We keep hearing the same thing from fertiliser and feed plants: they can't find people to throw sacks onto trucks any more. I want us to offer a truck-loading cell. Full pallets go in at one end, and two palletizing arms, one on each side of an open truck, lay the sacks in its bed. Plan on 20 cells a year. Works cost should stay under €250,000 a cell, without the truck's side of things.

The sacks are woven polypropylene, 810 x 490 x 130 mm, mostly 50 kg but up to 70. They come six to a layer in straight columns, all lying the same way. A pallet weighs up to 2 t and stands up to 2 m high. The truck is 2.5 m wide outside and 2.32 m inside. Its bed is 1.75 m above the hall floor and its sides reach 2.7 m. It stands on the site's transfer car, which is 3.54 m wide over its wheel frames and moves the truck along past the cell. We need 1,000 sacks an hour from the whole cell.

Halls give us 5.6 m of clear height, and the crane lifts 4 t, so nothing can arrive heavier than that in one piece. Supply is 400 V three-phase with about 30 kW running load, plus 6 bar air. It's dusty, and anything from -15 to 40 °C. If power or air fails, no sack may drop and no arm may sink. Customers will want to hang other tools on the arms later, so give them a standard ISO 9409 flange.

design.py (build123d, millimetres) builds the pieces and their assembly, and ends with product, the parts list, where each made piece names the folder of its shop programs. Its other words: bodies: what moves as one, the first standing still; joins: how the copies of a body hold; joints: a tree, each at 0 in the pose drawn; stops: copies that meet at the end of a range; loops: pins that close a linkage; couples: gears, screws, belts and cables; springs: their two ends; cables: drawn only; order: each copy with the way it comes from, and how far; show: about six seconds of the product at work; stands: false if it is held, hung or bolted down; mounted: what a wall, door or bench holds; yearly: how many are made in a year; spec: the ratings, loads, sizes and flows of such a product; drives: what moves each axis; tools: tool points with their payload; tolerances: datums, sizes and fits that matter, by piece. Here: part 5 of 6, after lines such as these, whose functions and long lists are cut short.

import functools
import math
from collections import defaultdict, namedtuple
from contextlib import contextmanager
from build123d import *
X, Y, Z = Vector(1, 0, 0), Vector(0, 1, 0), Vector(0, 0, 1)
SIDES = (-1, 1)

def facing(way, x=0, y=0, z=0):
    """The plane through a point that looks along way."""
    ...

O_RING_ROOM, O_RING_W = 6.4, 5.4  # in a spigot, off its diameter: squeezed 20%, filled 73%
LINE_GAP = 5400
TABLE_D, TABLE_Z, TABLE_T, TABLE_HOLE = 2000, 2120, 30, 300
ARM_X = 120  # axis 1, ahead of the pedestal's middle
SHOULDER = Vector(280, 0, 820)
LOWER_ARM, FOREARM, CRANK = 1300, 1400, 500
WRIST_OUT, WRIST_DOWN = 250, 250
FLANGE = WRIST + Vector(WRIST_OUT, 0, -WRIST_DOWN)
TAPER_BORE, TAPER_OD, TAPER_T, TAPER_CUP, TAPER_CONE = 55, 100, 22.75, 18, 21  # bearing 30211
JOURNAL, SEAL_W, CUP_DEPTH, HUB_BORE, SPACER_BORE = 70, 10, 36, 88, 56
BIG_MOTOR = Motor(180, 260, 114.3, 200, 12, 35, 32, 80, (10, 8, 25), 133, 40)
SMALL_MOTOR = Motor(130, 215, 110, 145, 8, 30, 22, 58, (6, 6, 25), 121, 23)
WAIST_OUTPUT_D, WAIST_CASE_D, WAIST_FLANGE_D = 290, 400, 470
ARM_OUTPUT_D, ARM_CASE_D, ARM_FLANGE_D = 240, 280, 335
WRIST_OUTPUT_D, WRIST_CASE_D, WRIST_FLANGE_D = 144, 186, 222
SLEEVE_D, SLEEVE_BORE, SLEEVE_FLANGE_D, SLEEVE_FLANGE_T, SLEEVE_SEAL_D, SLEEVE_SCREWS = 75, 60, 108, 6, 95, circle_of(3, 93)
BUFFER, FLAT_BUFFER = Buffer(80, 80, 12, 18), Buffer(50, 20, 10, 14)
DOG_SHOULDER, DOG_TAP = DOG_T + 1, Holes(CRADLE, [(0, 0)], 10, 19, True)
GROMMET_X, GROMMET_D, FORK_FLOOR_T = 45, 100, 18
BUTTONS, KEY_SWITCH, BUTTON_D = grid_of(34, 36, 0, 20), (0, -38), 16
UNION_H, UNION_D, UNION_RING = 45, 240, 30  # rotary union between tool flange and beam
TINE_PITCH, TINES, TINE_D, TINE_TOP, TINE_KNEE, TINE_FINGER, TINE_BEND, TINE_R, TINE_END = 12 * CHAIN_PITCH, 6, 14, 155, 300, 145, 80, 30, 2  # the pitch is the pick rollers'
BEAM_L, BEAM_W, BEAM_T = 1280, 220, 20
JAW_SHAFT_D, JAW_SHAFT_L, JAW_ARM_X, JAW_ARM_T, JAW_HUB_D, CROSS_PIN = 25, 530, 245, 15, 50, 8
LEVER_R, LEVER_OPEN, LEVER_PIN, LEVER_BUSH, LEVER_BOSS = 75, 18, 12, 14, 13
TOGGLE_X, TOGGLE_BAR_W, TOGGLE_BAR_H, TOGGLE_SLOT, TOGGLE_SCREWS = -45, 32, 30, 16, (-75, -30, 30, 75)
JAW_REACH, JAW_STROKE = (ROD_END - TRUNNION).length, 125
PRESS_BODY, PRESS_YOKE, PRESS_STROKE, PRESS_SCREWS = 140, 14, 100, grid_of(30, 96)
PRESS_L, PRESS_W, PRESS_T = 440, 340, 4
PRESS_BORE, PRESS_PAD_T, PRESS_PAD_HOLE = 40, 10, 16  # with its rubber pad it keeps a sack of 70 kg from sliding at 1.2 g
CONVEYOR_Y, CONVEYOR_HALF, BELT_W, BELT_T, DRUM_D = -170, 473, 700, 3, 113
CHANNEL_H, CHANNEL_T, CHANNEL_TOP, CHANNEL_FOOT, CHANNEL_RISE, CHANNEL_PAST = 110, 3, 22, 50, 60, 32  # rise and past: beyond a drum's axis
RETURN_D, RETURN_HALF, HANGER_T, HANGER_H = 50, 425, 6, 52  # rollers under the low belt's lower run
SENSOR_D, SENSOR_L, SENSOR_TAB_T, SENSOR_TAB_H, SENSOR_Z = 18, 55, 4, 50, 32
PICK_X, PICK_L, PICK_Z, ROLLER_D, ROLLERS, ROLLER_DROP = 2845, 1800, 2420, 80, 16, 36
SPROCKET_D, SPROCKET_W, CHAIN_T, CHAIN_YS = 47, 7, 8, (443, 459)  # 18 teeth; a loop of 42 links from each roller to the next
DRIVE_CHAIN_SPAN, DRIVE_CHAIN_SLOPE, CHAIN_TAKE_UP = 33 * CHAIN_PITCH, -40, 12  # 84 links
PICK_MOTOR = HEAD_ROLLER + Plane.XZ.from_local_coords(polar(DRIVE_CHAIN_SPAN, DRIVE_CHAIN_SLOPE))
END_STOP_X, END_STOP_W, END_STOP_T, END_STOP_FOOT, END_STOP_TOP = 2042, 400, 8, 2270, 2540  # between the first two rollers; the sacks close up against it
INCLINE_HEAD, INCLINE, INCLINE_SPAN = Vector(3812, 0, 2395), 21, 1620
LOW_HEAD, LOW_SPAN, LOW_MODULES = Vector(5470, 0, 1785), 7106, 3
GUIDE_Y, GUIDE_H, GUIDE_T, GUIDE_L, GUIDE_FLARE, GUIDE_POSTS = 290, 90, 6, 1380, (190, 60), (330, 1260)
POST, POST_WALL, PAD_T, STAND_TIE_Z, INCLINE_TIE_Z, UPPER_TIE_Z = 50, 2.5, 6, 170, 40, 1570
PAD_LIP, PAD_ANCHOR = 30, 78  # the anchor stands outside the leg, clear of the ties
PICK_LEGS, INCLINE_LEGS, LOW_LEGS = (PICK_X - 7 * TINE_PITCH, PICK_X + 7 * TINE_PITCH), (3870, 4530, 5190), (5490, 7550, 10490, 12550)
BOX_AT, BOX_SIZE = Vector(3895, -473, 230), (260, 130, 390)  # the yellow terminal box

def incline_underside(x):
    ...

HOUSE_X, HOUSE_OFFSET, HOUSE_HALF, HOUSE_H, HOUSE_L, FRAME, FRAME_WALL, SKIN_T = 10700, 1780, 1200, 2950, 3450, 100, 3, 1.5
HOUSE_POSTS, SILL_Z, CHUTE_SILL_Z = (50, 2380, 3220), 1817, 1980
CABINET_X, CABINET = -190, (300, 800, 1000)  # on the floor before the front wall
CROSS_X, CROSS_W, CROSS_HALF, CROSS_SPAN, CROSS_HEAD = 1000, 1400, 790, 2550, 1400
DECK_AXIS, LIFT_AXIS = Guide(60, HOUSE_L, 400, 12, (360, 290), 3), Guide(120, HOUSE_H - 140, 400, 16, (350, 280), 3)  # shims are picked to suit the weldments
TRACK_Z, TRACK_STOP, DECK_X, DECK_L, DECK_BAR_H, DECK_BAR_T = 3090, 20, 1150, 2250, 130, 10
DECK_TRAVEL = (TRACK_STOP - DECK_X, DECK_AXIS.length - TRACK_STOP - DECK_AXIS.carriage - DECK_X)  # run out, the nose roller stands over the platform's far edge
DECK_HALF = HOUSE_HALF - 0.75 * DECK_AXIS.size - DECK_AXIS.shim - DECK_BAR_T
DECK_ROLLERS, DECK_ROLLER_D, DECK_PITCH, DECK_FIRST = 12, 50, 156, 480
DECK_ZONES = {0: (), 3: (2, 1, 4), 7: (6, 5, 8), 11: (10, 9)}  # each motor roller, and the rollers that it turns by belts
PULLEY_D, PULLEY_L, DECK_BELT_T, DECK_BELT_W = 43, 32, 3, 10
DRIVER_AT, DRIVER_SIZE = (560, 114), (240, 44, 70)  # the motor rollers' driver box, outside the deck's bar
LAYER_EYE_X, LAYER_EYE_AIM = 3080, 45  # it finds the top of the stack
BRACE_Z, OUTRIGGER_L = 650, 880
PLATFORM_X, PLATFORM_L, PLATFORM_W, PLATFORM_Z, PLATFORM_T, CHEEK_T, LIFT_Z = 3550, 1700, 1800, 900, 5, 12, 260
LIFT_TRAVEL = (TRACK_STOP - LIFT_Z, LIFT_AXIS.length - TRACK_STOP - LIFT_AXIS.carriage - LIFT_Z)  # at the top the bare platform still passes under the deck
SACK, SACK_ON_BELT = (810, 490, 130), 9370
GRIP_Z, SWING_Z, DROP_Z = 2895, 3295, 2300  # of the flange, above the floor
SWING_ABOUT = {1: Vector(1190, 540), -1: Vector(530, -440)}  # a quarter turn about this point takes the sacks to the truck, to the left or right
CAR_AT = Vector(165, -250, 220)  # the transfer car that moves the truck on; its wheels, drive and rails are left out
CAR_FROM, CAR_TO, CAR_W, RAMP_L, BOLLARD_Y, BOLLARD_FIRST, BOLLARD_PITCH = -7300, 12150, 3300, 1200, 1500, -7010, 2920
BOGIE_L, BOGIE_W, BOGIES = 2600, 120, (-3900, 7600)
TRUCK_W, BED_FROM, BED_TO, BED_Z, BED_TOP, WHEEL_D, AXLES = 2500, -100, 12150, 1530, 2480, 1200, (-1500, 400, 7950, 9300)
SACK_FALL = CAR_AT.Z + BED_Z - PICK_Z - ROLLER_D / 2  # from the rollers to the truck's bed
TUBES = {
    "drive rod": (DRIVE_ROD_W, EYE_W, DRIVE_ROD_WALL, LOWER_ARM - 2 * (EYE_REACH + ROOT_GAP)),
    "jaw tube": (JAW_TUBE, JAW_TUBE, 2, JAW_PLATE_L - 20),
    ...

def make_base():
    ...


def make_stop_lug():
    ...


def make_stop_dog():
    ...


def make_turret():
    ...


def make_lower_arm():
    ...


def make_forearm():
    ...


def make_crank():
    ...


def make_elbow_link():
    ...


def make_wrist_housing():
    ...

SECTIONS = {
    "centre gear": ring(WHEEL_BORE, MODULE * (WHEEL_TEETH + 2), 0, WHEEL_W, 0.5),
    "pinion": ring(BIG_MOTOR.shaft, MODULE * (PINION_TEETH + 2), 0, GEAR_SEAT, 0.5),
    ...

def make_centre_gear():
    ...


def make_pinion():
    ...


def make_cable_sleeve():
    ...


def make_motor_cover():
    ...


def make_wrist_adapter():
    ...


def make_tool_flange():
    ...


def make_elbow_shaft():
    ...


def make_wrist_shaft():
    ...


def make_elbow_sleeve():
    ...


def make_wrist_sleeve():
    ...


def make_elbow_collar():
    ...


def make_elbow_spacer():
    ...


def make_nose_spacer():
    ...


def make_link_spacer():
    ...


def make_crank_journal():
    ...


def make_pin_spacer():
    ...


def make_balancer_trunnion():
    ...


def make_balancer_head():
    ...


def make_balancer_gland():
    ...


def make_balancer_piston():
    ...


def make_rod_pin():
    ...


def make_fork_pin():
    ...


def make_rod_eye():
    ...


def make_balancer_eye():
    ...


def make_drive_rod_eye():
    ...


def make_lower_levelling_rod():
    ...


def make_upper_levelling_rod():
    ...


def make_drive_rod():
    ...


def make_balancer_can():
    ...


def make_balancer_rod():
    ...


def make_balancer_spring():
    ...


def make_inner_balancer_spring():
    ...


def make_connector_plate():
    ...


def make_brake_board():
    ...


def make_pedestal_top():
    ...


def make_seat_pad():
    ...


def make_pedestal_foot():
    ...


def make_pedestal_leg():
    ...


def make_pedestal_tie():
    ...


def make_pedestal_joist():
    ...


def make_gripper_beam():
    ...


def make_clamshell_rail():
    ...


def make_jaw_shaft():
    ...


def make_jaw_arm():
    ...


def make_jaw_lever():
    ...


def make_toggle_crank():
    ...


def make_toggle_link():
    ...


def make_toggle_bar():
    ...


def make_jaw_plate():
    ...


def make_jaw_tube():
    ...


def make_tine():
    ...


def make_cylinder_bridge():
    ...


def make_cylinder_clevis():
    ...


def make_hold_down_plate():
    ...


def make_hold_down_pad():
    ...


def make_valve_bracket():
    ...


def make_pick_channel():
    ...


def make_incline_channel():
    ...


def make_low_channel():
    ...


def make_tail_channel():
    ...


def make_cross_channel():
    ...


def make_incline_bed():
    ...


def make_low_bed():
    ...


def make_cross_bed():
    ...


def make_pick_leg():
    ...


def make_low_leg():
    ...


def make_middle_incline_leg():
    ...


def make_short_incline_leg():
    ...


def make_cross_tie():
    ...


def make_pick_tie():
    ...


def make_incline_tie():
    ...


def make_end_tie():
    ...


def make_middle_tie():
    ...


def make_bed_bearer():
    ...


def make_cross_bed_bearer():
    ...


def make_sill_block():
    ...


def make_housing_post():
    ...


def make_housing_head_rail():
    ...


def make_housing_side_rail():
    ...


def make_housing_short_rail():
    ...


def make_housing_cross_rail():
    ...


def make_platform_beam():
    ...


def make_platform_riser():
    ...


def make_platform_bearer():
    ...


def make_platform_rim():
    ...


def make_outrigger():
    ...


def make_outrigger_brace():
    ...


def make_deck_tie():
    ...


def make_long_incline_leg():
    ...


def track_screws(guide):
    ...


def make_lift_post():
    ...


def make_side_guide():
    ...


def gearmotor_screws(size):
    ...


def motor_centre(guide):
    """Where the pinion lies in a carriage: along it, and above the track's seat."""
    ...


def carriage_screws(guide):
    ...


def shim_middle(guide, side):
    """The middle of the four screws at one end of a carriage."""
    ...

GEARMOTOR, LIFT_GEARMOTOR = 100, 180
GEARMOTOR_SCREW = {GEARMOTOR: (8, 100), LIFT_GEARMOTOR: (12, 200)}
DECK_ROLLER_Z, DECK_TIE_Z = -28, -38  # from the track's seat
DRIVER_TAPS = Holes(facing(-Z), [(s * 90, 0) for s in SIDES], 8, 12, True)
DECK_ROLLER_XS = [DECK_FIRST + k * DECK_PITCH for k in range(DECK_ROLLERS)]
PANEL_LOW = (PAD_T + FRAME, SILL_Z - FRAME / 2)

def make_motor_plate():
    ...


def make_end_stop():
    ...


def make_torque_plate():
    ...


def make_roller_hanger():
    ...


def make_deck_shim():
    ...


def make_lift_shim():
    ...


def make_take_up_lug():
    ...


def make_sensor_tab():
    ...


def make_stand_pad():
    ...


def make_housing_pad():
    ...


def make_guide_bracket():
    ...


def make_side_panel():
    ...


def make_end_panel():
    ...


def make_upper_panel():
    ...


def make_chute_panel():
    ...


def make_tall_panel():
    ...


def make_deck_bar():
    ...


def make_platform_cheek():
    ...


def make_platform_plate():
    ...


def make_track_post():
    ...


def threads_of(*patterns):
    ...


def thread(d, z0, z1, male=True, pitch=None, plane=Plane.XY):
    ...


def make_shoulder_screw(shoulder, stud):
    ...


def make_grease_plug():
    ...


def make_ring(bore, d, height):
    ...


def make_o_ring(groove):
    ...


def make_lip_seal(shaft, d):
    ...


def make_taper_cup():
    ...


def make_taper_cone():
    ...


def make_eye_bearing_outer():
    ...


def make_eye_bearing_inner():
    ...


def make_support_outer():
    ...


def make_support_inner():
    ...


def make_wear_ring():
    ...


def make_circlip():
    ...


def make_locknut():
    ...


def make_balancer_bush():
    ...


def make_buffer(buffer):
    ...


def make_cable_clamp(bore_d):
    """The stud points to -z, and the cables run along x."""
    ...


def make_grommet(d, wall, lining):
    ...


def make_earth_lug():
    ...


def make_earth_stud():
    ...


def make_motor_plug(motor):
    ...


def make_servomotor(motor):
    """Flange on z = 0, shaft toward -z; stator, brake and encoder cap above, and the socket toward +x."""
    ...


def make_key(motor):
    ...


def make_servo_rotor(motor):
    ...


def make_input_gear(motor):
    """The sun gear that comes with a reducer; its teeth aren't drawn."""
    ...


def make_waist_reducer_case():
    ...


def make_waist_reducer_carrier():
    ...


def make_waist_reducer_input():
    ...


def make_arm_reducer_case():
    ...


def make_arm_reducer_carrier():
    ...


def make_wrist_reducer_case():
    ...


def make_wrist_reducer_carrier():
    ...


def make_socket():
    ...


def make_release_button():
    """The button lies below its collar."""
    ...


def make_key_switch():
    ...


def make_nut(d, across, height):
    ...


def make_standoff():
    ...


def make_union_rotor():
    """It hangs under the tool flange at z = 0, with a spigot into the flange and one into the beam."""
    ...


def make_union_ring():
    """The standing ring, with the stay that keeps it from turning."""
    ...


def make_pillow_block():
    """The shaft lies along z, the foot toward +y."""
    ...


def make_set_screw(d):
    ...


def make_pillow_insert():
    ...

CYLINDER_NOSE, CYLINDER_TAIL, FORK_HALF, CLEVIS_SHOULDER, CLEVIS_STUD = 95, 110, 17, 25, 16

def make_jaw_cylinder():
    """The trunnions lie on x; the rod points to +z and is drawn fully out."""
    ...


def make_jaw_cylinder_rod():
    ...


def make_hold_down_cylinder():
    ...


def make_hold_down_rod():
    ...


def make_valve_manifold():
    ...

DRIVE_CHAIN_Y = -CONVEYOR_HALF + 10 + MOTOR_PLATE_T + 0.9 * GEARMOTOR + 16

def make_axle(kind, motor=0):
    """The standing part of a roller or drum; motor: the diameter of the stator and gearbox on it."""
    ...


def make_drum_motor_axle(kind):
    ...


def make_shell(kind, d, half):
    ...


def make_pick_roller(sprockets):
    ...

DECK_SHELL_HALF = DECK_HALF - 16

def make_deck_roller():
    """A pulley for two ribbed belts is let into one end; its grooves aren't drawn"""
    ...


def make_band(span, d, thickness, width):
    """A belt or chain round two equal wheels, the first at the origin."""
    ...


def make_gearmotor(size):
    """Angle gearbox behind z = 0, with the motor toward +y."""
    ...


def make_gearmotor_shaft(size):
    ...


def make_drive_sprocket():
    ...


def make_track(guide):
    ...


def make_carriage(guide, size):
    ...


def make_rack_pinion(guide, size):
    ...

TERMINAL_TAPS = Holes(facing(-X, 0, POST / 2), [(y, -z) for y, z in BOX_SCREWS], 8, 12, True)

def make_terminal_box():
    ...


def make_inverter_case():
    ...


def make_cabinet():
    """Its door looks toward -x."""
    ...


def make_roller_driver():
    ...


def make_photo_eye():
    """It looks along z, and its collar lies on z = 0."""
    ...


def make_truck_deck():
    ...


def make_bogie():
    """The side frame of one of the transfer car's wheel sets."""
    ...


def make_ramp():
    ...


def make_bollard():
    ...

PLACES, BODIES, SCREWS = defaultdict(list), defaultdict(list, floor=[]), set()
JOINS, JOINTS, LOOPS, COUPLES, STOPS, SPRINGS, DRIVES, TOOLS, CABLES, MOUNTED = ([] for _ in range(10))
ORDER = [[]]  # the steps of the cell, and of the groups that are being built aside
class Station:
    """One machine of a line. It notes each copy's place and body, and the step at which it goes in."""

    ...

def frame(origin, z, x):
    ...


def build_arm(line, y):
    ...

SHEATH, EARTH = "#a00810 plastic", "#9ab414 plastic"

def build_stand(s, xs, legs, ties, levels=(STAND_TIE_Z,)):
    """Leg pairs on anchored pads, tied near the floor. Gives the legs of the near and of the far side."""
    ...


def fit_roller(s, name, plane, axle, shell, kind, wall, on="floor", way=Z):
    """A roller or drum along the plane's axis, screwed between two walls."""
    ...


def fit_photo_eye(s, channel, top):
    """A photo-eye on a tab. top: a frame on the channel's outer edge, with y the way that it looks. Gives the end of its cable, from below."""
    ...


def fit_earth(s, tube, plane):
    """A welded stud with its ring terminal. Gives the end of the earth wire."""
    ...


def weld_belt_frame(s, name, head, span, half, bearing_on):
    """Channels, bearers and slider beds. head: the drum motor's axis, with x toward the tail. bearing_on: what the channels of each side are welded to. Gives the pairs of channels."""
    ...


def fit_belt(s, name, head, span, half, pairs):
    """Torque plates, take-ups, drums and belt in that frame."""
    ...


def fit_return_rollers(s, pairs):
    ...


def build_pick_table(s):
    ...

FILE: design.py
def build_conveyors(line, y):
    s = Station(line, (0, y + CONVEYOR_Y, 0))
    with s.group("low conveyor", Y * -math.copysign(600, y)):
        low_legs = build_stand(s, LOW_LEGS, ["Low leg"] * 4, ["End tie", "Middle tie", "End tie"], (STAND_TIE_Z, UPPER_TIE_Z))
        belt = s, "low", Pos(LOW_HEAD), LOW_SPAN, CONVEYOR_HALF
        pairs = weld_belt_frame(*belt, [[row[:2], [], row[2:]] for row in low_legs])
        fit_return_rollers(s, pairs)
        low_eye = fit_belt(*belt, pairs)
    with s.group("incline conveyor", Y * math.copysign(1000, y)):
        legs = build_stand(s, INCLINE_LEGS, [f"{size} incline leg" for size in ("Long", "Middle", "Short")], ["Incline tie"] * 2, (INCLINE_TIE_Z,))
        head = Pos(INCLINE_HEAD) * Rot(0, INCLINE, 0)
        belt = s, "incline", head, INCLINE_SPAN, CONVEYOR_HALF
        pairs = weld_belt_frame(*belt, [[row] for row in legs])
        for side, channel in zip(SIDES, pairs[0]):
            brackets = [s.put("Guide bracket", head * frame((x, side * CONVEYOR_HALF, CHANNEL_RISE), X * -side, Y * -side).location, weld=[channel]) for x in GUIDE_POSTS]
            s.put("Side guide", head * frame((40, side * GUIDE_Y, 2 * CHANNEL_RISE), Y * side, Z * side).location, way=Y * -side, weld=brackets)
        incline_eye = fit_belt(*belt, pairs)
        s.unit(Pos(BOX_AT), -Y, 700, ("Terminal box", "floor"), ("Inverter case", "floor"))
        s.screws(8, 12, facing(-X, *(BOX_AT + Vector(-POST_WALL, POST / 2))), TERMINAL_TAPS.points, onward=[X * -POST])
    with s.group("pick table", Y * math.copysign(1000, y)):
        pick_legs, pick_eyes = build_pick_table(s)
    for d, x in ((12, 200), (8, 225)):
        s.cable(d, "black rubber", *(("floor", (BOX_AT.X + x, BOX_AT.Y + 110, z), Z) for z in (0, BOX_AT.Z)))
    top, near = BOX_AT + Vector(40, 70, BOX_SIZE[2]), 70 - CONVEYOR_HALF
    s.cable(10, "black rubber", ("floor", top, Z), ("floor", (top.X, near, 2000), Z), ("floor", (3400, near, 1960), -X), ("floor", (2400, near, 1900), -X), ("floor", (PICK_MOTOR.X, near, PICK_MOTOR.Z - 2.2 * GEARMOTOR), Z))
    s.cable(10, "black rubber", ("floor", top + X * 14, Z), ("floor", (top.X + 14, near, 2100), Z), ("floor", INCLINE_HEAD + Vector(0, near, -12.5), Z))
    s.cable(10, "black rubber", ("floor", top + X * 28, Z), ("floor", (top.X + 28, near, 2080), Z), ("floor", (4200, near, incline_underside(4200) - 20)),
            ("floor", (5300, near, incline_underside(5300) - 50)), ("floor", LOW_HEAD + Vector(0, near, -12.5), Z))
    for k, (way, eye) in enumerate((*(([(eye[0][1].X + 400, 2310), (eye[0][1].X + 40, 2310)], eye) for eye in pick_eyes), ([], incline_eye), ([(x, incline_underside(x) - 70) for x in (4200, 5300, 5400)], low_eye))):
        start = top + Vector(8 * k, 14)
        s.cable(5, "black rubber", ("floor", start, Z), ("floor", (start.X, start.Y, 2050), Z), *(("floor", (x, start.Y, z)) for x, z in way), *eye)
    for k, (leg, x) in enumerate(((pick_legs[0][1], PICK_LEGS[1]), (legs[0][0], INCLINE_LEGS[0]), (low_legs[0][0], LOW_LEGS[0]))):
        start, end = BOX_AT + Vector(40 + 40 * k, 90), fit_earth(s, leg, frame((x, POST - CONVEYOR_HALF, 340), Y, -Z))
        s.cable(5, EARTH, ("floor", start, -Z), *(("floor", (start.X + share * (x - start.X), start.Y, STAND_TIE_Z + 32), X * (x - start.X)) for share in (0.1, 0.9)), end)
    places = [(END_STOP_X + share * (SACK[0] + 2), 0, PICK_Z + ROLLER_D / 2) for share in (0.5, 1.5)] + [(SACK_ON_BELT, 0, LOW_HEAD.Z + DRUM_D / 2 + BELT_T)]
    for k, at in enumerate(places, 1):
        s.put("Sack", Pos(*at), f"sack {k}")
        if k < len(places):
            hand = -int(math.copysign(1, y))
            s.joint(f"sack {k}", "floor", f"sack {k}", SWING_ABOUT[hand] + Vector(0, -CONVEYOR_Y, at[2]), Z, "turn-slide", range={"slide": [SACK_FALL, SWING_Z - GRIP_Z], "turn": sorted((0, 90 * hand))}, loose=True)
        else:
            s.joint(f"sack {k}", "floor", f"sack {k}", at, Z, "slide", range=[0, 150], loose=True)


def fit_rack_axis(s, name, piece, track, at, toward, body, way):
    """A rack axis with its carriage at that distance along the track, and its pinion if a shaft comes in. toward: the way that shaft points. Gives the motor's face."""
    guide, carriage = {"Deck": DECK_AXIS, "Lift": LIFT_AXIS}[piece], Plane(track.location * Pos(at, 0))
    parts = s.step([s.place(f"{piece} track", track), s.place(f"{piece} carriage", carriage, body)], way, 100)
    if toward is None:
        return None
    x, z = motor_centre(guide)
    face = frame(carriage.from_local_coords((x, 0, z)) - toward * 0.75 * guide.size, toward, (Z if piece == "Deck" else -X).cross(toward))
    parts.append(s.place(f"{piece} pinion", face, name))
    s.joint(name, body, name, face.origin, track.y_dir)
    s.couple(name, body, [parts[2], parts[0]], ratio=round(360 / (math.pi * 1.1 * guide.size), 4), unit=True)
    return face


def fit_gearmotor(s, name, piece, size, face, body):
    motor = s.unit(face, -face.z_dir, size, (piece, body), (f"{piece} shaft", name))
    s.screws(*GEARMOTOR_SCREW[size], frame(face.offset(-0.9 * size).origin, -face.z_dir, face.x_dir), gearmotor_screws(size), body)
    return motor


def plug_ends(s, cap, tube, start, length, body, flank=Y):
    for out, end in ((-X, start), (X, start + X * length)):
        s.put(cap, frame(end, out, flank), body, out, 30, press=[tube])


def build_outrigger(s, post, side):
    """It takes the pallet's moment to the floor, outside the lift's carriage."""
    x, y, low = HOUSE_POSTS[2] + POST / 2, side * (HOUSE_HALF + 1.5 * FRAME - POST / 2), PAD_T + POST / 2
    blocks = [s.put("Sill block", facing(Y * side, HOUSE_POSTS[2], side * (HOUSE_HALF + FRAME / 2), z), way=Y * side, weld=[post]) for z in (low, BRACE_Z)]
    MOUNTED.append(s.put("Stand pad", Pos(x + BRACE_Z - PAD_T - POST, y + side * PAD_LIP, PAD_T / 2) * Rot(0, 0, 90 - 90 * side)))
    foot = s.put("Outrigger", facing(X, x, y, low), way=X, weld=[blocks[0], MOUNTED[-1]])
    s.put("Outrigger brace", frame((x, y, BRACE_Z), X - Z, X + Z), weld=[blocks[1], foot])
    s.put("Small end cap", facing(X, x + OUTRIGGER_L, y, low), way=X, press=[foot])


def build_housing(s):
    """The welded frame with its stitched-in panels. Gives the sills and the head rails."""
    posts, heads, sills, low = [], [], [], PAD_T + FRAME / 2
    for side in SIDES:
        y, row = side * HOUSE_HALF, []
        for x, piece in zip(HOUSE_POSTS, ("Housing post", "Housing post", "Lift post")):
            lip = -side if piece == "Lift post" else side
            MOUNTED.append(s.put("Housing pad", Pos(x, y + lip * 35, PAD_T / 2) * Rot(0, 0, 90 - 90 * lip)))
            row.append(s.put(piece, Pos(x, y, PAD_T), weld=MOUNTED[-1:]))
        build_outrigger(s, row[2], side)
        heads.append(s.put("Housing head rail", frame((0, y, HOUSE_H - FRAME / 2), X, Y), weld=row))
        for x, _ in track_screws(DECK_AXIS):
            s.put("Track post", Pos(x, y, HOUSE_H), weld=heads[-1:])
        rails = [s.put("Housing side rail", frame((FRAME, y, z), X, Y), way=Y * side, travel=150, weld=row[:2]) for z in (low, SILL_Z)]
        s.put("Housing short rail", frame((HOUSE_POSTS[1] + FRAME / 2, y, low), X, Y), way=Y * side, travel=150, weld=row[1:])
        for share in (0.25, 0.75):
            s.put("Side panel", facing(Y, FRAME + share * TUBES["housing side rail"][3], y + side * 36, sum(PANEL_LOW) / 2), way=Y * side, weld=rails)
        s.put("Tall panel", frame((sum(HOUSE_POSTS[1:]) / 2, y + side * 36, (HOUSE_H + PAD_T) / 2), Y, Z), way=Y * side, weld=row[1:])
        posts.append(row)
        sills.append(rails[1])
    for k, (panel, levels) in enumerate((("Upper panel", (low, SILL_Z, HOUSE_H - FRAME / 2)), ("Chute panel", (low, SILL_Z, CHUTE_SILL_Z, HOUSE_H - FRAME / 2)))):
        x, out = HOUSE_POSTS[k], X * (2 * k - 1)
        rails = [s.put("Housing cross rail", facing(Y, x, FRAME / 2 - HOUSE_HALF, z), way=out, travel=150, weld=heads if z == levels[-1] else [row[k] for row in posts]) for z in levels]
        if not k:
            s.cable(5, EARTH, ("floor", (CABINET_X + 80, CABINET[1] / 2, 200), Y), fit_earth(s, rails[0], frame((0, CABINET[1] / 2 + 120, low), -X, Z)))
        for side in SIDES:
            s.put("End panel", facing(out, x, side * TUBES["housing cross rail"][3] / 4, sum(PANEL_LOW) / 2).offset(36), way=out, weld=rails[:2])
        s.put(panel, facing(out, x, 0, sum(levels[-2:]) / 2).offset(36), way=out, weld=rails[-2:])
    for side, head in zip(SIDES, heads):
        plug_ends(s, "Section end cap", head, Vector(0, side * HOUSE_HALF, HOUSE_H - FRAME / 2), TUBES["housing head rail"][3], "floor")
    return sills, heads


def fit_shims(s, piece, guide, seat, body, way):
    """Two shims on a carriage's side. seat: a frame between the faces, with x along the carriage and y away from the track."""
    ends = [Pos(*shim_middle(guide, side)) * Rot(0, 90 - 90 * side, 0) for side in SIDES]
    s.step([s.place(piece, seat.location * end, body) for end in ends], way, 3 * guide.size)


def build_roller_deck(s, hand):
    """The deck runs out under the top layer: its rubber nose roller climbs under the sacks, and all rollers draw them on as fast as it advances, so that nothing pushes the stack."""
    for side in SIDES:
        track = facing(Z, 0, side * HOUSE_HALF, TRACK_Z)
        face = fit_rack_axis(s, "deck pinion", "Deck", track, DECK_X, Y * -side if side == hand else None, "deck", Z)
        s.screws(16, 60, track.offset(DECK_AXIS.size - 20), track_screws(DECK_AXIS))
        if side == hand:
            s.drive("deck", fit_gearmotor(s, "deck pinion", "Gearmotor", GEARMOTOR, face, "deck"), 650, 1300, 480, brake=True)
    with s.group("deck frame", Z * 250):
        tie = s.put("Deck tie", facing(Y, DECK_X + DECK_FIRST + DECK_PITCH / 2, -DECK_HALF, TRACK_Z + DECK_TIE_Z), "deck")
        for side in SIDES:
            s.put("Deck bar", facing(-Y, DECK_X, side * (DECK_HALF + DECK_BAR_T / 2), TRACK_Z), "deck", Y * side, weld=[tie])
    for side in SIDES:
        fit_shims(s, "Deck shim", DECK_AXIS, facing(-Y, DECK_X, side * (DECK_HALF + DECK_BAR_T + DECK_AXIS.shim / 2), TRACK_Z), "deck", Z)
        s.screws(12, 25, facing(Y * -side, DECK_X, side * DECK_HALF, TRACK_Z), [(x, side * z) for x, z in carriage_screws(DECK_AXIS)], "deck")
    s.joint("deck", "floor", "deck", (DECK_X, hand * HOUSE_HALF, TRACK_Z), X, "slide", range=list(DECK_TRAVEL))
    s.stops("deck", DECK_TRAVEL, [f"Deck {part}-{len(PLACES['Deck track'])}" for part in ("carriage", "track")])
    axes, rollers, belts = [facing(-Y, DECK_X + x, 0, TRACK_Z + DECK_ROLLER_Z) for x in DECK_ROLLER_XS], [], []
    for k, axis in enumerate(axes):
        piece = "Nose roller" if k == DECK_ROLLERS - 1 else "Deck motor roller" if k in DECK_ZONES else "Deck roller"
        rollers.append(fit_roller(s, f"deck roller {k + 1}", axis, f"{piece} axle", piece, "deck", DECK_BAR_T, "deck"))
    box = facing(Y * hand, DECK_X + DRIVER_AT[0], hand * (DECK_HALF + DECK_BAR_T), TRACK_Z + DRIVER_AT[1])
    s.put("Roller driver", box, "deck")
    s.screws(8, 20, facing(Y * -hand, *box.origin).offset(DECK_BAR_T), DRIVER_TAPS.points, "deck")
    for k, turns in DECK_ZONES.items():
        s.drive(f"deck roller {k + 1}", rollers[k], 6, 15, 600)
        for follower in turns:
            leader = follower + (1 if follower < k else -1)
            first = min(follower, leader)
            belts.append(s.place("Deck belt", axes[first].offset(DECK_SHELL_HALF - 3 - PULLEY_L * (0.25, 0.75)[first % 2]), "deck"))
            s.couple(f"deck roller {follower + 1}", f"deck roller {leader + 1}", [rollers[follower][1], rollers[leader][1]], belt=belts[-1])
        end, run = axes[k].origin + Vector(0, hand * (DECK_HALF - 8), 7.5), TRACK_Z + 40 + 2 * k
        start = driver_top(hand) - X * (20 + 5 * k)
        s.cable(8, "black rubber", ("deck", start, Z), ("deck", (start.X - 30, hand * (DECK_HALF + 10), start.Z + 35), Y * -hand), ("deck", (start.X - 60, end.Y, start.Z - 20), -Z),
                *(("deck", (x, end.Y, run), X) for x in (start.X + 10, end.X - 50) if k), ("deck", end, -Z))
    ORDER[-1].append({"put": belts, "in_place": "threaded"})  # elastic; each is slipped over its rollers as these go in


def driver_top(hand):
    return Vector(DECK_X + DRIVER_AT[0], hand * (DECK_HALF + DECK_BAR_T + DRIVER_SIZE[2] / 2), TRACK_Z + DRIVER_AT[1] + DRIVER_SIZE[1] / 2)


def deck_terminal(hand):
    x, z = motor_centre(DECK_AXIS)
    return Vector(DECK_X + x, hand * (HOUSE_HALF + 0.75 * DECK_AXIS.size + 0.45 * GEARMOTOR), TRACK_Z + z + 2.2 * GEARMOTOR)


def feeder(k, hand, x):
    """The start of a cable that rises from the depalletizer's cabinet and runs round the corner post, outside the sill, as far as x."""
    y, z, out = hand * (300 - 50 * k), SILL_Z - 50 + 16 * k, HOUSE_HALF + FRAME / 2 + 22
    return [("floor", (CABINET_X + 80, y, CABINET[2]), Z), ("floor", (-22, y, z - 150), Z), ("floor", (-22, y + hand * 150, z), Y * hand), ("floor", (-22, hand * (out - 50), z), Y * hand),
            ("floor", (28, hand * out, z), X), ("floor", (x, hand * out, z), X)]


def build_pallet_lift(s, hand):
    face, half = HOUSE_POSTS[2] + FRAME / 2, TUBES["platform beam"][3] / 2
    corner, seats = HOUSE_POSTS[1] + 70, []
    hoop = [(corner, SILL_Z, -Z), (corner, 200, -Z), (corner + 80, 120, X), (face - 260, 120, X), (face - 180, 200, Z), (face - 180, 1450, Z), (face - 120, 1510, X), (face - 60, 1450, -Z)]
    for k, side in enumerate(SIDES, 1):
        track = frame((face, side * HOUSE_HALF, 0), X, Z)
        seats.append(fit_rack_axis(s, f"lift pinion {k}", "Lift", track, LIFT_Z, Y * side, "lift", X).offset(-CHEEK_T - LIFT_AXIS.shim))
        s.screws(16, 30, frame(track.offset(-2 * FRAME_WALL).origin, -X, Z), track_screws(LIFT_AXIS), onward=[X * -FRAME, Y * -side * 400, X * 900])
    with s.group("platform", X * 300):
        cheeks = [s.put("Platform cheek", facing(-Y, face, -half - CHEEK_T / 2, LIFT_Z), "lift")]
        xs, level = (PLATFORM_X + 200, PLATFORM_X + PLATFORM_L - 300), PLATFORM_Z - PLATFORM_T - POST / 2
        top = level - POST / 2 - TUBES["platform riser"][3]
        beams = [s.put("Platform beam", facing(Y, x, -half, top - FRAME / 2), "lift", weld=cheeks) for x in xs]
        s.put("Platform cheek", facing(-Y, face, half + CHEEK_T / 2, LIFT_Z), "lift", Y, weld=beams)
        bearers = []
        for y in (-PLATFORM_W / 4, PLATFORM_W / 4):
            risers = [s.put("Platform riser", Pos(x, y, top), "lift", weld=[beam]) for x, beam in zip(xs, beams)]
            bearers.append(s.put("Platform bearer", facing(X, PLATFORM_X + POST, y, level), "lift", weld=risers))
        rims = [s.put("Platform rim", facing(Y, PLATFORM_X + (PLATFORM_L + side * (PLATFORM_L - POST)) / 2, POST - PLATFORM_W / 2, level), "lift", weld=bearers) for side in SIDES]
        rims += [s.put("Platform rim", facing(X, PLATFORM_X, side * (PLATFORM_W - POST) / 2, level), "lift", weld=rims) for side in SIDES]
        for share in (0.25, 0.75):
            s.put("Platform plate", Pos(PLATFORM_X + share * PLATFORM_L, 0, PLATFORM_Z - PLATFORM_T / 2), "lift", weld=bearers + rims[2:])
        for side, rim in zip(SIDES, rims[2:]):
            plug_ends(s, "Small end cap", rim, Vector(PLATFORM_X, side * (PLATFORM_W - POST) / 2, level), PLATFORM_L, "lift")
    for k, (side, seat) in enumerate(zip(SIDES, seats), 1):
        fit_shims(s, "Lift shim", LIFT_AXIS, frame((face, side * (half + CHEEK_T + LIFT_AXIS.shim / 2), LIFT_Z), Y, Z), "lift", X)
        s.screws(16, 40, facing(Y * -side, face, side * half, LIFT_Z), [(z, side * x) for x, z in carriage_screws(LIFT_AXIS)], "lift")
        motor = fit_gearmotor(s, f"lift pinion {k}", "Lift gearmotor", LIFT_GEARMOTOR, seat, "lift")
        end, wall = seat.from_local_coords((0, 2.2 * LIFT_GEARMOTOR, -0.45 * LIFT_GEARMOTOR)), side * (HOUSE_HALF - 65)
        over = [("floor", (2060, hand * (HOUSE_HALF + 95), SILL_Z + 40), Z), ("floor", (2120 + 20 * k, hand * HOUSE_HALF, SILL_Z + 100), Y * -hand)]
        across = [("floor", (2120 + 20 * k, side * (HOUSE_HALF - 165), SILL_Z + 100), Y * side)]
        s.cable(14, "#1c6c88 plastic", *feeder(k, hand, 1950), *over, *across * (side != hand), ("floor", (HOUSE_POSTS[1], wall, SILL_Z + 70), X),
                *(("floor", (x, wall, z), way) for x, z, way in hoop), ("lift", (face - 60, wall, 420), -Z), ("lift", (end.X - 90, end.Y, 330), -X), ("lift", end, X))  # the loop hangs free
    s.joint("lift", "floor", "lift", (face, HOUSE_HALF, LIFT_Z), Z, "slide", range=list(LIFT_TRAVEL))
    s.stops("lift", LIFT_TRAVEL, [f"Lift {part}-{len(PLACES['Lift track'])}" for part in ("carriage", "track")])
    s.drive("lift", motor, 17000, 27000, 120, brake=True)


def build_depalletizer(line, y):
    hand = -math.copysign(1, y)  # the side on which the low belt passes
    s = Station(line, (HOUSE_X, y + CONVEYOR_Y - hand * HOUSE_OFFSET, 0))
    sills, heads = build_housing(s)
    head = Pos(CROSS_X, hand * CROSS_HEAD, SILL_Z + FRAME / 2 + POST + CHANNEL_H - CHANNEL_RISE) * Rot(0, 0, -90 * hand)
    blocks = []
    for x in (CROSS_X + row * hand * (CROSS_HALF - POST / 2) for row in SIDES):
        rail = s.put("Housing cross rail", facing(Y, x, FRAME / 2 - HOUSE_HALF, SILL_Z), travel=150, weld=sills)
        blocks.append([[s.put("Sill block", facing(Y, x, k * HOUSE_HALF - FRAME / 2, SILL_Z + (FRAME + POST) / 2), weld=[on]) for k, on in enumerate((sills[0], rail, sills[1]), -1)]])
    belt = s, "cross", head, CROSS_SPAN, CROSS_HALF
    eye = fit_belt(*belt, weld_belt_frame(*belt, blocks))
    layer_eye = fit_photo_eye(s, heads[hand > 0], Pos(LAYER_EYE_X, hand * (HOUSE_HALF + 10), HOUSE_H) * Rot(0, 0, -90 - hand * LAYER_EYE_AIM))
    build_roller_deck(s, hand)
    build_pallet_lift(s, hand)
    MOUNTED.append(s.put("Depalletizer box", Pos(CABINET_X, 0), way=-X))
    for d, x in ((18, 0), (8, -60)):
        s.cable(d, "black rubber", ("floor", (CABINET_X + x, -CABINET[1] / 2 - 120, 0), Z), ("floor", (CABINET_X + x, -CABINET[1] / 2, 150), Y))
    drum, outside = head.position + Vector(CROSS_HALF - 40, hand * 12.5), hand * (HOUSE_HALF + 72)
    s.cable(10, "black rubber", *feeder(6, hand, 1800), ("floor", (1900, outside, 1940), Z), ("floor", drum + Vector(70, hand * 60), -X), ("floor", drum, Y * -hand))
    s.cable(5, "black rubber", *feeder(7, hand, 1600), *eye)
    s.cable(5, "black rubber", *feeder(0, hand, HOUSE_POSTS[1] - 100), *(("floor", (HOUSE_POSTS[1], outside, z), Z) for z in (SILL_Z + 50, HOUSE_H - 150)),
            *(("floor", (x, outside, HOUSE_H - 70), X) for x in (HOUSE_POSTS[1] + 80, LAYER_EYE_X - 150)), *layer_eye[1:])
    for k, end in enumerate((deck_terminal(hand), driver_top(hand) + X * 60)):  # the loops hang free
        y, x = outside + hand * 20 * k, HOUSE_POSTS[1] - 70 - 20 * k
        s.cable(14, "black rubber", *feeder(4 + k, hand, x - 120), ("floor", (x, y, SILL_Z + 170), Z), ("floor", (x, y, HOUSE_H - 250), Z), ("floor", (end.X + 480, y, HOUSE_H - 110), -X),
                ("floor", (end.X + 380, y, HOUSE_H - 220), -Z), ("deck", (end.X + 100, y + hand * 40, 2260), -X), ("deck", (end.X - 150, y + hand * 110, end.Z - 40), Z),
                ("deck", end + Vector(-75, hand * 45, 80), X - Y * hand), ("deck", end, -Z))


def park_truck():
    s = Station("truck", CAR_AT)
    deck = s.put("Truck deck", Pos())
    posts = s.step([s.place("Bollard", Pos(BOLLARD_FIRST + k * BOLLARD_PITCH, side * BOLLARD_Y)) for side in SIDES for k in range(7)], Z, 100)
    JOINS.extend([post, deck, "weld"] for post in posts)
    MOUNTED.extend([deck, s.put("Ramp", Pos(CAR_TO, 0))])
    for x, side in ((x, side) for x in BOGIES for side in SIDES):
        s.put("Bogie", Pos(x, side * (CAR_W + BOGIE_W) / 2, -CAR_AT.Z) * Rot(0, 0, 90 - 90 * side), way=Y * side, travel=20, weld=[deck])
    s.put("Truck", Pos(), rests=[s.put("Truck wheels", facing(Y, x, 0, WHEEL_D / 2), rests=[deck]) for x in AXLES])


def build_line(line, y):
    """Each machine is built in the works and set down on its anchors."""
    for name, build in (("arm", build_arm), ("depalletizer", build_depalletizer)):
        with Station(line, (0, y, 0)).group(name, Z * 300):
            build(line, y)
    build_conveyors(line, y)


def copies(piece, shape):
    return [at * shape for at in PLACES[piece]]


IRON, S235, S355, C45, CRMO, ALLOY, BEARING_STEEL = "ductile iron", "mild steel S235", "structural steel S355", "steel C45", "alloy steel 42CrMo4", "aluminium 6061-T6", "bearing steel 100Cr6"
RED, GREY, YELLOW, ROSE, SLATE, BLACK, BRIGHT = "#c80a14 paint", "#a6a6a0 paint", "#b8b414 paint", "#b08c88 paint", "#7c818c paint", "blackened steel", "bright steel"
WAIST_REDUCER = "hollow cycloidal reducer, RV-400C class, ratio 36, 3920 N m rated, 9800 peak, main bearings for 24500 N m"
ARM_REDUCER = "cycloidal reducer, RV-500N class, ratio 159, 4900 N m rated, 12250 peak, main bearings for 11000 N m"
WRIST_REDUCER = "cycloidal reducer, RV-80E class, ratio 81, 784 N m rated, 1960 peak, main bearings for 2150 N m"
ARM_SERVO = "AC servomotor 180, 400 V 5.5 kW, 35 N m rated, 88 N m peak, 3000 rpm at most, 24 V brake 50 N m, multi-turn absolute encoder 17 bit"
WRIST_SERVO = "AC servomotor 130, 400 V 2 kW, 9.5 N m rated, 28 N m peak, 3000 rpm at most, 24 V brake 14 N m, multi-turn absolute encoder 17 bit"
ROTARY_UNION = "rotary union for flange ISO 9409-1-160: one air way of 10 bar, slip ring 6 x 2 A"
SUPPORT_BEARING = "sealed spherical roller bearing 80 x 140 x 40, 240 kN"
NOSE_ROLLER = "motor roller 50 with grey rubber lagging, geared, 24 V 80 W, 100 rpm, 6 N m, ribbed pulley 43, with encoder"
CONVEYOR_BOX = "inverter and terminal box 400 V, three 0.75 kW outputs with safe torque off"
COMPOSITE = "mild steel strip with sintered bronze and PTFE lining"
RELEASE_BUTTON = "momentary push-button switch M16 with guard collar, 24 V 3 A"


def made(folder, material, finish, **words):
    return {"folder": folder, "material": material, "finish": finish, **words}


def bought(name, material, finish, grams, **words):
    return {"bought": name, "material": material, "finish": finish, "grams": grams, **words}


def end_thread(name, d, length, pitch):
    return thread(d, SECTIONS[name][0][1], SECTIONS[name][0][1] + length, True, pitch)


def pin_threads(*pins):
    """The M24 thread begins below a pin's pilot bore."""
    return threads_of(*[tap._replace(plane=tap.plane.offset(-seat.steps[-1][1]), depth=tap.depth - seat.steps[-1][1]) for seat, tap in pins])


def pose(line, x, y, z, turn=0):
    """The four axes of an arm that bring its flange to a point, taken from the pedestal's middle and the floor."""
    out, up = math.hypot(x - ARM_X, y) - SHOULDER.X - WRIST_OUT, z + WRIST_DOWN - TABLE_Z - SHOULDER.Z
    reach, waist = math.hypot(out, up), math.degrees(math.atan2(y, x - ARM_X))
    lean = math.atan2(out, up) - math.acos((LOWER_ARM ** 2 + reach ** 2 - FOREARM ** 2) / (2 * LOWER_ARM * reach))
    droop = math.atan2(LOWER_ARM * math.cos(lean) - up, out - LOWER_ARM * math.sin(lean))
    return {f"{line} {axis}": round(v, 2) for axis, v in (("waist", waist), ("shoulder", math.degrees(lean)), ("crank", math.degrees(droop)), ("flange", turn - waist))}


def loading_cycle():
    """Both arms come down over the sacks, grip, swing over the truck's bed, let go and return; the belts run during the return."""
    def both(step):
        return {k: v for line, y in LINES for k, v in step(line, -math.copysign(1, y)).items()}

    def grip(shut):
        press = GRIP_Z - UNION_H - BEAM_T - PRESS_BODY - PRESS_YOKE - PRESS_T - PRESS_PAD_T - PICK_Z - ROLLER_D / 2 - SACK[2]
        return both(lambda line, _: {**{f"{line} jaw {k} stroke": round(shut * JAW_STROKE - 0.05 * shut, 2) for k in (1, 2, 3, 4)}, **{f"{line} hold-down {k}": press * shut for k in (1, 2)}})

    def sacks(line, hand, rise, turn):
        return {f"{line} sack {k}.{way}": v for k in (1, 2) for way, v in (("slide", rise), ("turn", hand * turn))}

    def flange_at(z, swing, loaded=False):
        def step(line, hand):
            turn = min(max(swing - 30 * (hand > 0), 0), 90)  # the near arm enters last and leaves first
            at = SWING_ABOUT[hand] + (Vector(PICK_X, CONVEYOR_Y) - SWING_ABOUT[hand]).rotate(Axis.Z, hand * turn)
            return {**pose(line, at.X, at.Y, z, hand * turn), **(sacks(line, hand, z - GRIP_Z, turn) if loaded else {})}
        return both(step)

    carry = [((GRIP_Z + SWING_Z) / 2, 0), *((SWING_Z, turn) for turn in range(0, 121, 15)), *((SWING_Z + (DROP_Z - SWING_Z) * k / 3, 120) for k in (1, 2, 3))]
    steps = [{"move": flange_at(GRIP_Z + 250, 0), "seconds": 0.7},
             {"move": flange_at(GRIP_Z, 0), "seconds": 0.3},
             {"move": grip(1), "seconds": 0.5},
             *({"move": flange_at(z, turn, True), "seconds": 0.2, "steady": True} for z, turn in carry),
             {"move": {**grip(0), **both(lambda line, hand: sacks(line, hand, DROP_Z - GRIP_Z - 40, 90))}, "seconds": 0.5},
             {"move": both(lambda line, hand: sacks(line, hand, SACK_FALL, 90)), "seconds": 0.15},
             {"move": flange_at(SWING_Z, 120), "seconds": 0.6},
             {"move": flange_at(SWING_Z, 90), "seconds": 0.3},
             {"move": both(lambda line, _: {**pose(line, ARM_X + FLANGE.X, 0, TABLE_Z + FLANGE.Z), **{f"{line} {drive}": 720 for drive in ("pick drive", "incline belt", "low belt")}}), "seconds": 1.2}]
    clock = 0
    for step in steps:  # meanwhile each lift rises by a layer, and each deck runs out over its platform
        clock += step["seconds"]
        feed = {"lift": min(75 * clock, SACK[2]), "deck": min(280 * clock, DECK_TRAVEL[1]), "cross belt": 300 * clock, **{f"deck roller {k + 1}": 380 * clock for k in DECK_ZONES}}
        step["move"].update({f"{line} {joint}": round(value, 1) for line, _ in LINES for joint, value in feed.items()})
    return steps


LINES = [("near", -LINE_GAP / 2), ("far", LINE_GAP / 2)]

if __name__ == "__main__":
    for line, y in LINES:
        build_line(line, y)
    park_truck()
    assembly = Compound(children=[
        *copies("Pedestal foot", make_pedestal_foot()),  # Pedestal foot
        *copies("Pedestal leg", make_pedestal_leg()),  # Pedestal leg
        *copies("Pedestal tie", make_pedestal_tie()),  # Pedestal tie
        *copies("Pedestal joist", make_pedestal_joist()),  # Pedestal joist
        *copies("Pedestal top", make_pedestal_top()),  # Pedestal top
        *copies("Seat pad", make_seat_pad()),  # Seat pad
        *copies("Base", make_base()),  # Base
        *copies("Stop dog", make_stop_dog()),  # Stop dog
        *copies("Stop lug", make_stop_lug()),  # Stop lug
        *copies("Turret", make_turret()),  # Turret
        *copies("Lower arm", make_lower_arm()),  # Lower arm
        *copies("Elbow link", make_elbow_link()),  # Elbow link
        *copies("Crank", make_crank()),  # Crank
        *copies("Forearm", make_forearm()),  # Forearm
        *copies("Wrist housing", make_wrist_housing()),  # Wrist housing
        *copies("Centre gear", make_centre_gear()),  # Centre gear
        *copies("Pinion", make_pinion()),  # Pinion
        *copies("Cable sleeve", make_cable_sleeve()),  # Cable sleeve
        *copies("Tool flange", make_tool_flange()),  # Tool flange
        *copies("Elbow sleeve", make_elbow_sleeve()),  # Elbow sleeve
        *copies("Wrist sleeve", make_wrist_sleeve()),  # Wrist sleeve
        *copies("Elbow collar", make_elbow_collar()),  # Elbow collar
        *copies("Elbow spacer", make_elbow_spacer()),  # Elbow spacer
        *copies("Nose spacer", make_nose_spacer()),  # Nose spacer
        *copies("Link spacer", make_link_spacer()),  # Link spacer
        *copies("Crank journal", make_crank_journal()),  # Crank journal
        *copies("Pin spacer", make_pin_spacer()),  # Pin spacer
        *copies("Balancer piston", make_balancer_piston()),  # Balancer piston
        *copies("Motor cover", make_motor_cover()),  # Motor cover
        *copies("Toggle bar", make_toggle_bar()),  # Toggle bar
        *copies("Wrist adapter", make_wrist_adapter()),  # Wrist adapter
        *copies("Gripper beam", make_gripper_beam()),  # Gripper beam
        *copies("Clamshell rail", make_clamshell_rail()),  # Clamshell rail
        *copies("Hold-down plate", make_hold_down_plate()),  # Hold-down plate
        *copies("Hold-down pad", make_hold_down_pad()),  # Hold-down pad
        *copies("Elbow shaft", make_elbow_shaft()),  # Elbow shaft
        *copies("Wrist shaft", make_wrist_shaft()),  # Wrist shaft
        *copies("Rod pin", make_rod_pin()),  # Rod pin
        *copies("Fork pin", make_fork_pin()),  # Fork pin
        *copies("Balancer trunnion", make_balancer_trunnion()),  # Balancer trunnion
        *copies("Rod eye", make_rod_eye()),  # Rod eye
        *copies("Balancer eye", make_balancer_eye()),  # Balancer eye
        *copies("Drive rod eye", make_drive_rod_eye()),  # Drive rod eye
        *copies("Drive rod", make_drive_rod()),  # Drive rod
        *copies("Lower levelling rod", make_lower_levelling_rod()),  # Lower levelling rod
        *copies("Upper levelling rod", make_upper_levelling_rod()),  # Upper levelling rod
        *copies("Balancer can", make_balancer_can()),  # Balancer can
        *copies("Balancer head", make_balancer_head()),  # Balancer head
        *copies("Balancer gland", make_balancer_gland()),  # Balancer gland
        *copies("Balancer rod", make_balancer_rod()),  # Balancer rod
        *copies("Balancer spring", make_balancer_spring()),  # Balancer spring
        *copies("Inner balancer spring", make_inner_balancer_spring()),  # Inner balancer spring
        *copies("Connector plate", make_connector_plate()),  # Connector plate
        *copies("Valve bracket", make_valve_bracket()),  # Valve bracket
        *copies("Jaw plate", make_jaw_plate()),  # Jaw plate
        *copies("Jaw tube", make_jaw_tube()),  # Jaw tube
        *copies("Jaw arm", make_jaw_arm()),  # Jaw arm
        *copies("Jaw lever", make_jaw_lever()),  # Jaw lever
        *copies("Toggle crank", make_toggle_crank()),  # Toggle crank
        *copies("Toggle link", make_toggle_link()),  # Toggle link
        *copies("Cylinder bridge", make_cylinder_bridge()),  # Cylinder bridge
        *copies("Cylinder clevis", make_cylinder_clevis()),  # Cylinder clevis
        *copies("Jaw shaft", make_jaw_shaft()),  # Jaw shaft
        *copies("Tine", make_tine()),  # Tine

        *copies("Brake board", make_brake_board()),  # Brake board
        *copies("Stand pad", make_stand_pad()),  # Stand pad
        *copies("Pick leg", make_pick_leg()),  # Pick leg
        *copies("Low leg", make_low_leg()),  # Low leg
        *copies("Long incline leg", make_long_incline_leg()),  # Long incline leg
        *copies("Middle incline leg", make_middle_incline_leg()),  # Middle incline leg
        *copies("Short incline leg", make_short_incline_leg()),  # Short incline leg
        *copies("Cross tie", make_cross_tie()),  # Cross tie
        *copies("Pick tie", make_pick_tie()),  # Pick tie
        *copies("Incline tie", make_incline_tie()),  # Incline tie
        *copies("End tie", make_end_tie()),  # End tie
        *copies("Middle tie", make_middle_tie()),  # Middle tie
        *copies("Pick channel", make_pick_channel()),  # Pick channel
        *copies("Incline channel", make_incline_channel()),  # Incline channel
        *copies("Low channel", make_low_channel()),  # Low channel
        *copies("Tail channel", make_tail_channel()),  # Tail channel
        *copies("Motor plate", make_motor_plate()),  # Motor plate
        *copies("End stop", make_end_stop()),  # End stop
        *copies("Take-up lug", make_take_up_lug()),  # Take-up lug
        *copies("Torque plate", make_torque_plate()),  # Torque plate
        *copies("Roller hanger", make_roller_hanger()),  # Roller hanger
        *copies("Sensor tab", make_sensor_tab()),  # Sensor tab
        *copies("Bed bearer", make_bed_bearer()),  # Bed bearer
        *copies("Incline bed", make_incline_bed()),  # Incline bed
        *copies("Low bed", make_low_bed()),  # Low bed
        *copies("Side guide", make_side_guide()),  # Side guide
        *copies("Guide bracket", make_guide_bracket()),  # Guide bracket
        *copies("Housing pad", make_housing_pad()),  # Housing pad
        *copies("Housing post", make_housing_post()),  # Housing post
        *copies("Lift post", make_lift_post()),  # Lift post
        *copies("Housing head rail", make_housing_head_rail()),  # Housing head rail
        *copies("Housing side rail", make_housing_side_rail()),  # Housing side rail
        *copies("Housing short rail", make_housing_short_rail()),  # Housing short rail
        *copies("Housing cross rail", make_housing_cross_rail()),  # Housing cross rail
        *copies("Sill block", make_sill_block()),  # Sill block
        *copies("Cross channel", make_cross_channel()),  # Cross channel
        *copies("Cross bed bearer", make_cross_bed_bearer()),  # Cross bed bearer
        *copies("Cross bed", make_cross_bed()),  # Cross bed
        *copies("Platform beam", make_platform_beam()),  # Platform beam
        *copies("Platform riser", make_platform_riser()),  # Platform riser
        *copies("Platform bearer", make_platform_bearer()),  # Platform bearer
        *copies("Outrigger", make_outrigger()),  # Outrigger
        *copies("Outrigger brace", make_outrigger_brace()),  # Outrigger brace
        *copies("Deck tie", make_deck_tie()),  # Deck tie
        *copies("Side panel", make_side_panel()),  # Side panel
        *copies("End panel", make_end_panel()),  # End panel
        *copies("Upper panel", make_upper_panel()),  # Upper panel
        *copies("Chute panel", make_chute_panel()),  # Chute panel
        *copies("Tall panel", make_tall_panel()),  # Tall panel
        *copies("Deck bar", make_deck_bar()),  # Deck bar
        *copies("Deck shim", make_deck_shim()),  # Deck shim
        *copies("Track post", make_track_post()),  # Track post
        *copies("Platform rim", make_platform_rim()),  # Platform rim
        *copies("Platform cheek", make_platform_cheek()),  # Platform cheek
        *copies("Lift shim", make_lift_shim()),  # Lift shim
        *copies("Platform plate", make_platform_plate()),  # Platform plate
        *copies("Waist reducer case", make_waist_reducer_case()),  # Waist reducer case
        *copies("Waist reducer carrier", make_waist_reducer_carrier()),  # Waist reducer carrier
        *copies("Waist reducer input", make_waist_reducer_input()),  # Waist reducer input
        *copies("Arm reducer case", make_arm_reducer_case()),  # Arm reducer case
        *copies("Arm reducer carrier", make_arm_reducer_carrier()),  # Arm reducer carrier
        *copies("Arm reducer input", make_input_gear(BIG_MOTOR)),  # Arm reducer input
        *copies("Wrist reducer case", make_wrist_reducer_case()),  # Wrist reducer case
        *copies("Wrist reducer carrier", make_wrist_reducer_carrier()),  # Wrist reducer carrier
        *copies("Wrist reducer input", make_input_gear(SMALL_MOTOR)),  # Wrist reducer input
        *copies("Arm servomotor", make_servomotor(BIG_MOTOR)),  # Arm servomotor
        *copies("Arm servomotor rotor", make_servo_rotor(BIG_MOTOR)),  # Arm servomotor rotor
        *copies("Arm motor key", make_key(BIG_MOTOR)),  # Arm motor key
        *copies("Arm gear washer", make_ring(8.4, 44, 3)),  # Arm gear washer
        *copies("Wrist servomotor", make_servomotor(SMALL_MOTOR)),  # Wrist servomotor
        *copies("Wrist servomotor rotor", make_servo_rotor(SMALL_MOTOR)),  # Wrist servomotor rotor
        *copies("Wrist motor key", make_key(SMALL_MOTOR)),  # Wrist motor key
        *copies("Wrist gear washer", make_ring(8.4, 32, 3)),  # Wrist gear washer
        *copies("Waist O-ring", make_o_ring(WAIST_CASE_D - O_RING_ROOM)),  # Waist O-ring
        *copies("Cover O-ring", make_o_ring(ARM_CASE_D - O_RING_ROOM)),  # Cover O-ring
        *copies("Wrist O-ring", make_o_ring(WRIST_CASE_D - O_RING_ROOM)),  # Wrist O-ring
        *copies("Sleeve O-ring", make_o_ring(SLEEVE_D - O_RING_ROOM)),  # Sleeve O-ring
        *copies("Sleeve seal", make_lip_seal(SLEEVE_D, SLEEVE_SEAL_D)),  # Sleeve seal
        *copies("Pivot seal", make_lip_seal(JOURNAL, TAPER_OD)),  # Pivot seal
        *copies("Taper bearing cup", make_taper_cup()),  # Taper bearing cup
        *copies("Taper bearing cone", make_taper_cone()),  # Taper bearing cone
        *copies("Eye bearing outer ring", make_eye_bearing_outer()),  # Eye bearing outer ring
        *copies("Eye bearing inner ring", make_eye_bearing_inner()),  # Eye bearing inner ring
        *copies("Support bearing outer ring", make_support_outer()),  # Support bearing outer ring
        *copies("Support bearing inner ring", make_support_inner()),  # Support bearing inner ring
        *copies("Wear ring", make_wear_ring()),  # Wear ring
        *copies("Circlip", make_circlip()),  # Circlip
        *copies("Locknut", make_locknut()),  # Locknut
        *copies("Balancer bush", make_balancer_bush()),  # Balancer bush
        *copies("Toggle bush", make_ring(LEVER_PIN + 0.1, LEVER_BUSH + 0.04, JAW_ARM_T)),  # Toggle bush
        *copies("Toggle pin", make_ring(0, LEVER_PIN, TOGGLE_BAR_W)),  # Toggle pin
        *copies("Arm face O-ring", make_o_ring(BIG_MOTOR.groove - 3)),  # Arm face O-ring
        *copies("Wrist face O-ring", make_o_ring(SMALL_MOTOR.groove - 3)),  # Wrist face O-ring
        *copies("Servo lead plug", make_motor_plug(SMALL_MOTOR)),  # Servo lead plug
        *copies("Arm motor plug", make_motor_plug(BIG_MOTOR)),  # Arm motor plug
        *copies("Harness clamp", make_cable_clamp(27)),  # Harness clamp
        *copies("Lead clamp", make_cable_clamp(14)),  # Lead clamp
        *copies("Grommet", make_grommet(GROMMET_D, FORK_FLOOR_T, 8)),  # Grommet
        *copies("Edge trim", make_grommet(TABLE_HOLE, TABLE_T, 3)),  # Edge trim
        *copies("Earth lug", make_earth_lug()),  # Earth lug
        *copies("Wrist grease plug", make_set_screw(8)),  # Wrist grease plug
        *copies("Rotary union ring", make_union_ring()),  # Rotary union ring
        *copies("Rotary union rotor", make_union_rotor()),  # Rotary union rotor
        *copies("Grease plug", make_grease_plug()),  # Grease plug
        *copies("Buffer", make_buffer(BUFFER)),  # Buffer
        *copies("Flat buffer", make_buffer(FLAT_BUFFER)),  # Flat buffer
        *copies("Dog screw", make_shoulder_screw(DOG_SHOULDER, CLEVIS_STUD)),  # Dog screw
        *copies("Set screw", make_set_screw(5)),  # Set screw
        *copies("Base dowel", make_ring(0, 16, 50)),  # Base dowel
        *copies("Flange dowel", make_ring(0, 10, 70)),  # Flange dowel
        *copies("Harness socket", make_socket()),  # Harness socket
        *copies("Brake release button", make_release_button()),  # Brake release button
        *copies("Release key switch", make_key_switch()),  # Release key switch
        *copies("Button nut", make_nut(BUTTON_D, 19, 3)),  # Button nut
        *copies("Standoff", make_standoff()),  # Standoff
        *copies("Pillow block", make_pillow_block()),  # Pillow block
        *copies("Pillow block insert", make_pillow_insert()),  # Pillow block insert
        *copies("Spring pin", make_ring(5, CROSS_PIN + 0.04, JAW_HUB_D)),  # Spring pin
        *copies("Jaw cylinder", make_jaw_cylinder()),  # Jaw cylinder
        *copies("Jaw cylinder rod", make_jaw_cylinder_rod()),  # Jaw cylinder rod
        *copies("Trunnion pin", make_shoulder_screw(5, 10)),  # Trunnion pin
        *copies("Clevis screw", make_shoulder_screw(CLEVIS_SHOULDER, CLEVIS_STUD)),  # Clevis screw
        *copies("Hold-down cylinder", make_hold_down_cylinder()),  # Hold-down cylinder
        *copies("Hold-down cylinder rod", make_hold_down_rod()),  # Hold-down cylinder rod
        *copies("Valve manifold", make_valve_manifold()),  # Valve manifold
        *copies("Pick roller axle", make_axle("pick")),  # Pick roller axle
        *copies("Pick roller", make_pick_roller(CHAIN_YS)),  # Pick roller
        *copies("Head roller axle", make_axle("pick")),  # Head roller axle
        *copies("Head roller", make_pick_roller([CHAIN_YS[0], DRIVE_CHAIN_Y])),  # Head roller
        *copies("Drum motor axle", make_drum_motor_axle("drum")),  # Drum motor axle
        *copies("Drum motor shell", make_shell("drum", DRUM_D, BELT_W / 2 + 25)),  # Drum motor shell
        *copies("Drum axle", make_axle("drum")),  # Drum axle
        *copies("Drum shell", make_shell("drum", DRUM_D, BELT_W / 2 + 25)),  # Drum shell
        *copies("Wide drum motor axle", make_drum_motor_axle("cross")),  # Wide drum motor axle
        *copies("Wide drum motor shell", make_shell("cross", DRUM_D, CROSS_W / 2 + 25)),  # Wide drum motor shell
        *copies("Wide drum axle", make_axle("cross")),  # Wide drum axle
        *copies("Wide drum shell", make_shell("cross", DRUM_D, CROSS_W / 2 + 25)),  # Wide drum shell
        *copies("Deck roller axle", make_axle("deck")),  # Deck roller axle
        *copies("Deck roller", make_deck_roller()),  # Deck roller
        *copies("Deck motor roller axle", make_axle("deck", 42)),  # Deck motor roller axle
        *copies("Deck motor roller", make_deck_roller()),  # Deck motor roller
        *copies("Nose roller axle", make_axle("deck", 42)),  # Nose roller axle
        *copies("Nose roller", make_deck_roller()),  # Nose roller
        *copies("Deck belt", make_band(DECK_PITCH, PULLEY_D, DECK_BELT_T, DECK_BELT_W)),  # Deck belt
        *copies("Roller driver", make_roller_driver()),  # Roller driver
        *copies("Return roller axle", make_axle("return")),  # Return roller axle
        *copies("Return roller", make_shell("return", RETURN_D, BELT_W / 2 + 25)),  # Return roller
        *copies("Low belt", make_band(LOW_SPAN, DRUM_D, BELT_T, BELT_W)),  # Low belt
        *copies("Incline belt", make_band(INCLINE_SPAN, DRUM_D, BELT_T, BELT_W)),  # Incline belt
        *copies("Cross belt", make_band(CROSS_SPAN, DRUM_D, BELT_T, CROSS_W)),  # Cross belt
        *copies("Roller chain", make_band(TINE_PITCH, SPROCKET_D, CHAIN_T, SPROCKET_W)),  # Roller chain
        *copies("Drive chain", make_band(DRIVE_CHAIN_SPAN, SPROCKET_D, CHAIN_T, SPROCKET_W)),  # Drive chain
        *copies("Drive sprocket", make_drive_sprocket()),  # Drive sprocket
        *copies("Gearmotor", make_gearmotor(GEARMOTOR)),  # Gearmotor
        *copies("Gearmotor shaft", make_gearmotor_shaft(GEARMOTOR)),  # Gearmotor shaft
        *copies("Lift gearmotor", make_gearmotor(LIFT_GEARMOTOR)),  # Lift gearmotor
        *copies("Lift gearmotor shaft", make_gearmotor_shaft(LIFT_GEARMOTOR)),  # Lift gearmotor shaft
        *copies("Deck track", make_track(DECK_AXIS)),  # Deck track
        *copies("Deck carriage", make_carriage(DECK_AXIS, GEARMOTOR)),  # Deck carriage
        *copies("Deck pinion", make_rack_pinion(DECK_AXIS, GEARMOTOR)),  # Deck pinion
        *copies("Lift track", make_track(LIFT_AXIS)),  # Lift track
        *copies("Lift carriage", make_carriage(LIFT_AXIS, LIFT_GEARMOTOR)),  # Lift carriage
        *copies("Lift pinion", make_rack_pinion(LIFT_AXIS, LIFT_GEARMOTOR)),  # Lift pinion
        *copies("Terminal box", make_terminal_box()),  # Terminal box
        *copies("Inverter case", make_inverter_case()),  # Inverter case
        *copies("Depalletizer box", make_cabinet()),  # Depalletizer box
        *copies("Truck deck", make_truck_deck()),  # Truck deck
        *copies("Bollard", make_bollard()),  # Bollard
        *copies("Bogie", make_bogie()),  # Bogie
        *copies("Ramp", make_ramp()),  # Ramp
        *copies("Photo-eye", make_photo_eye()),  # Photo-eye
        *copies("Sensor nut", make_nut(SENSOR_D, 24, 4)),  # Sensor nut
        *copies("Earth stud", make_earth_stud()),  # Earth stud
        *copies("Earth nut", make_nut(6, 10, 5.2)),  # Earth nut
        *copies("Take-up nut", make_nut(10, 16, 8.4)),  # Take-up nut
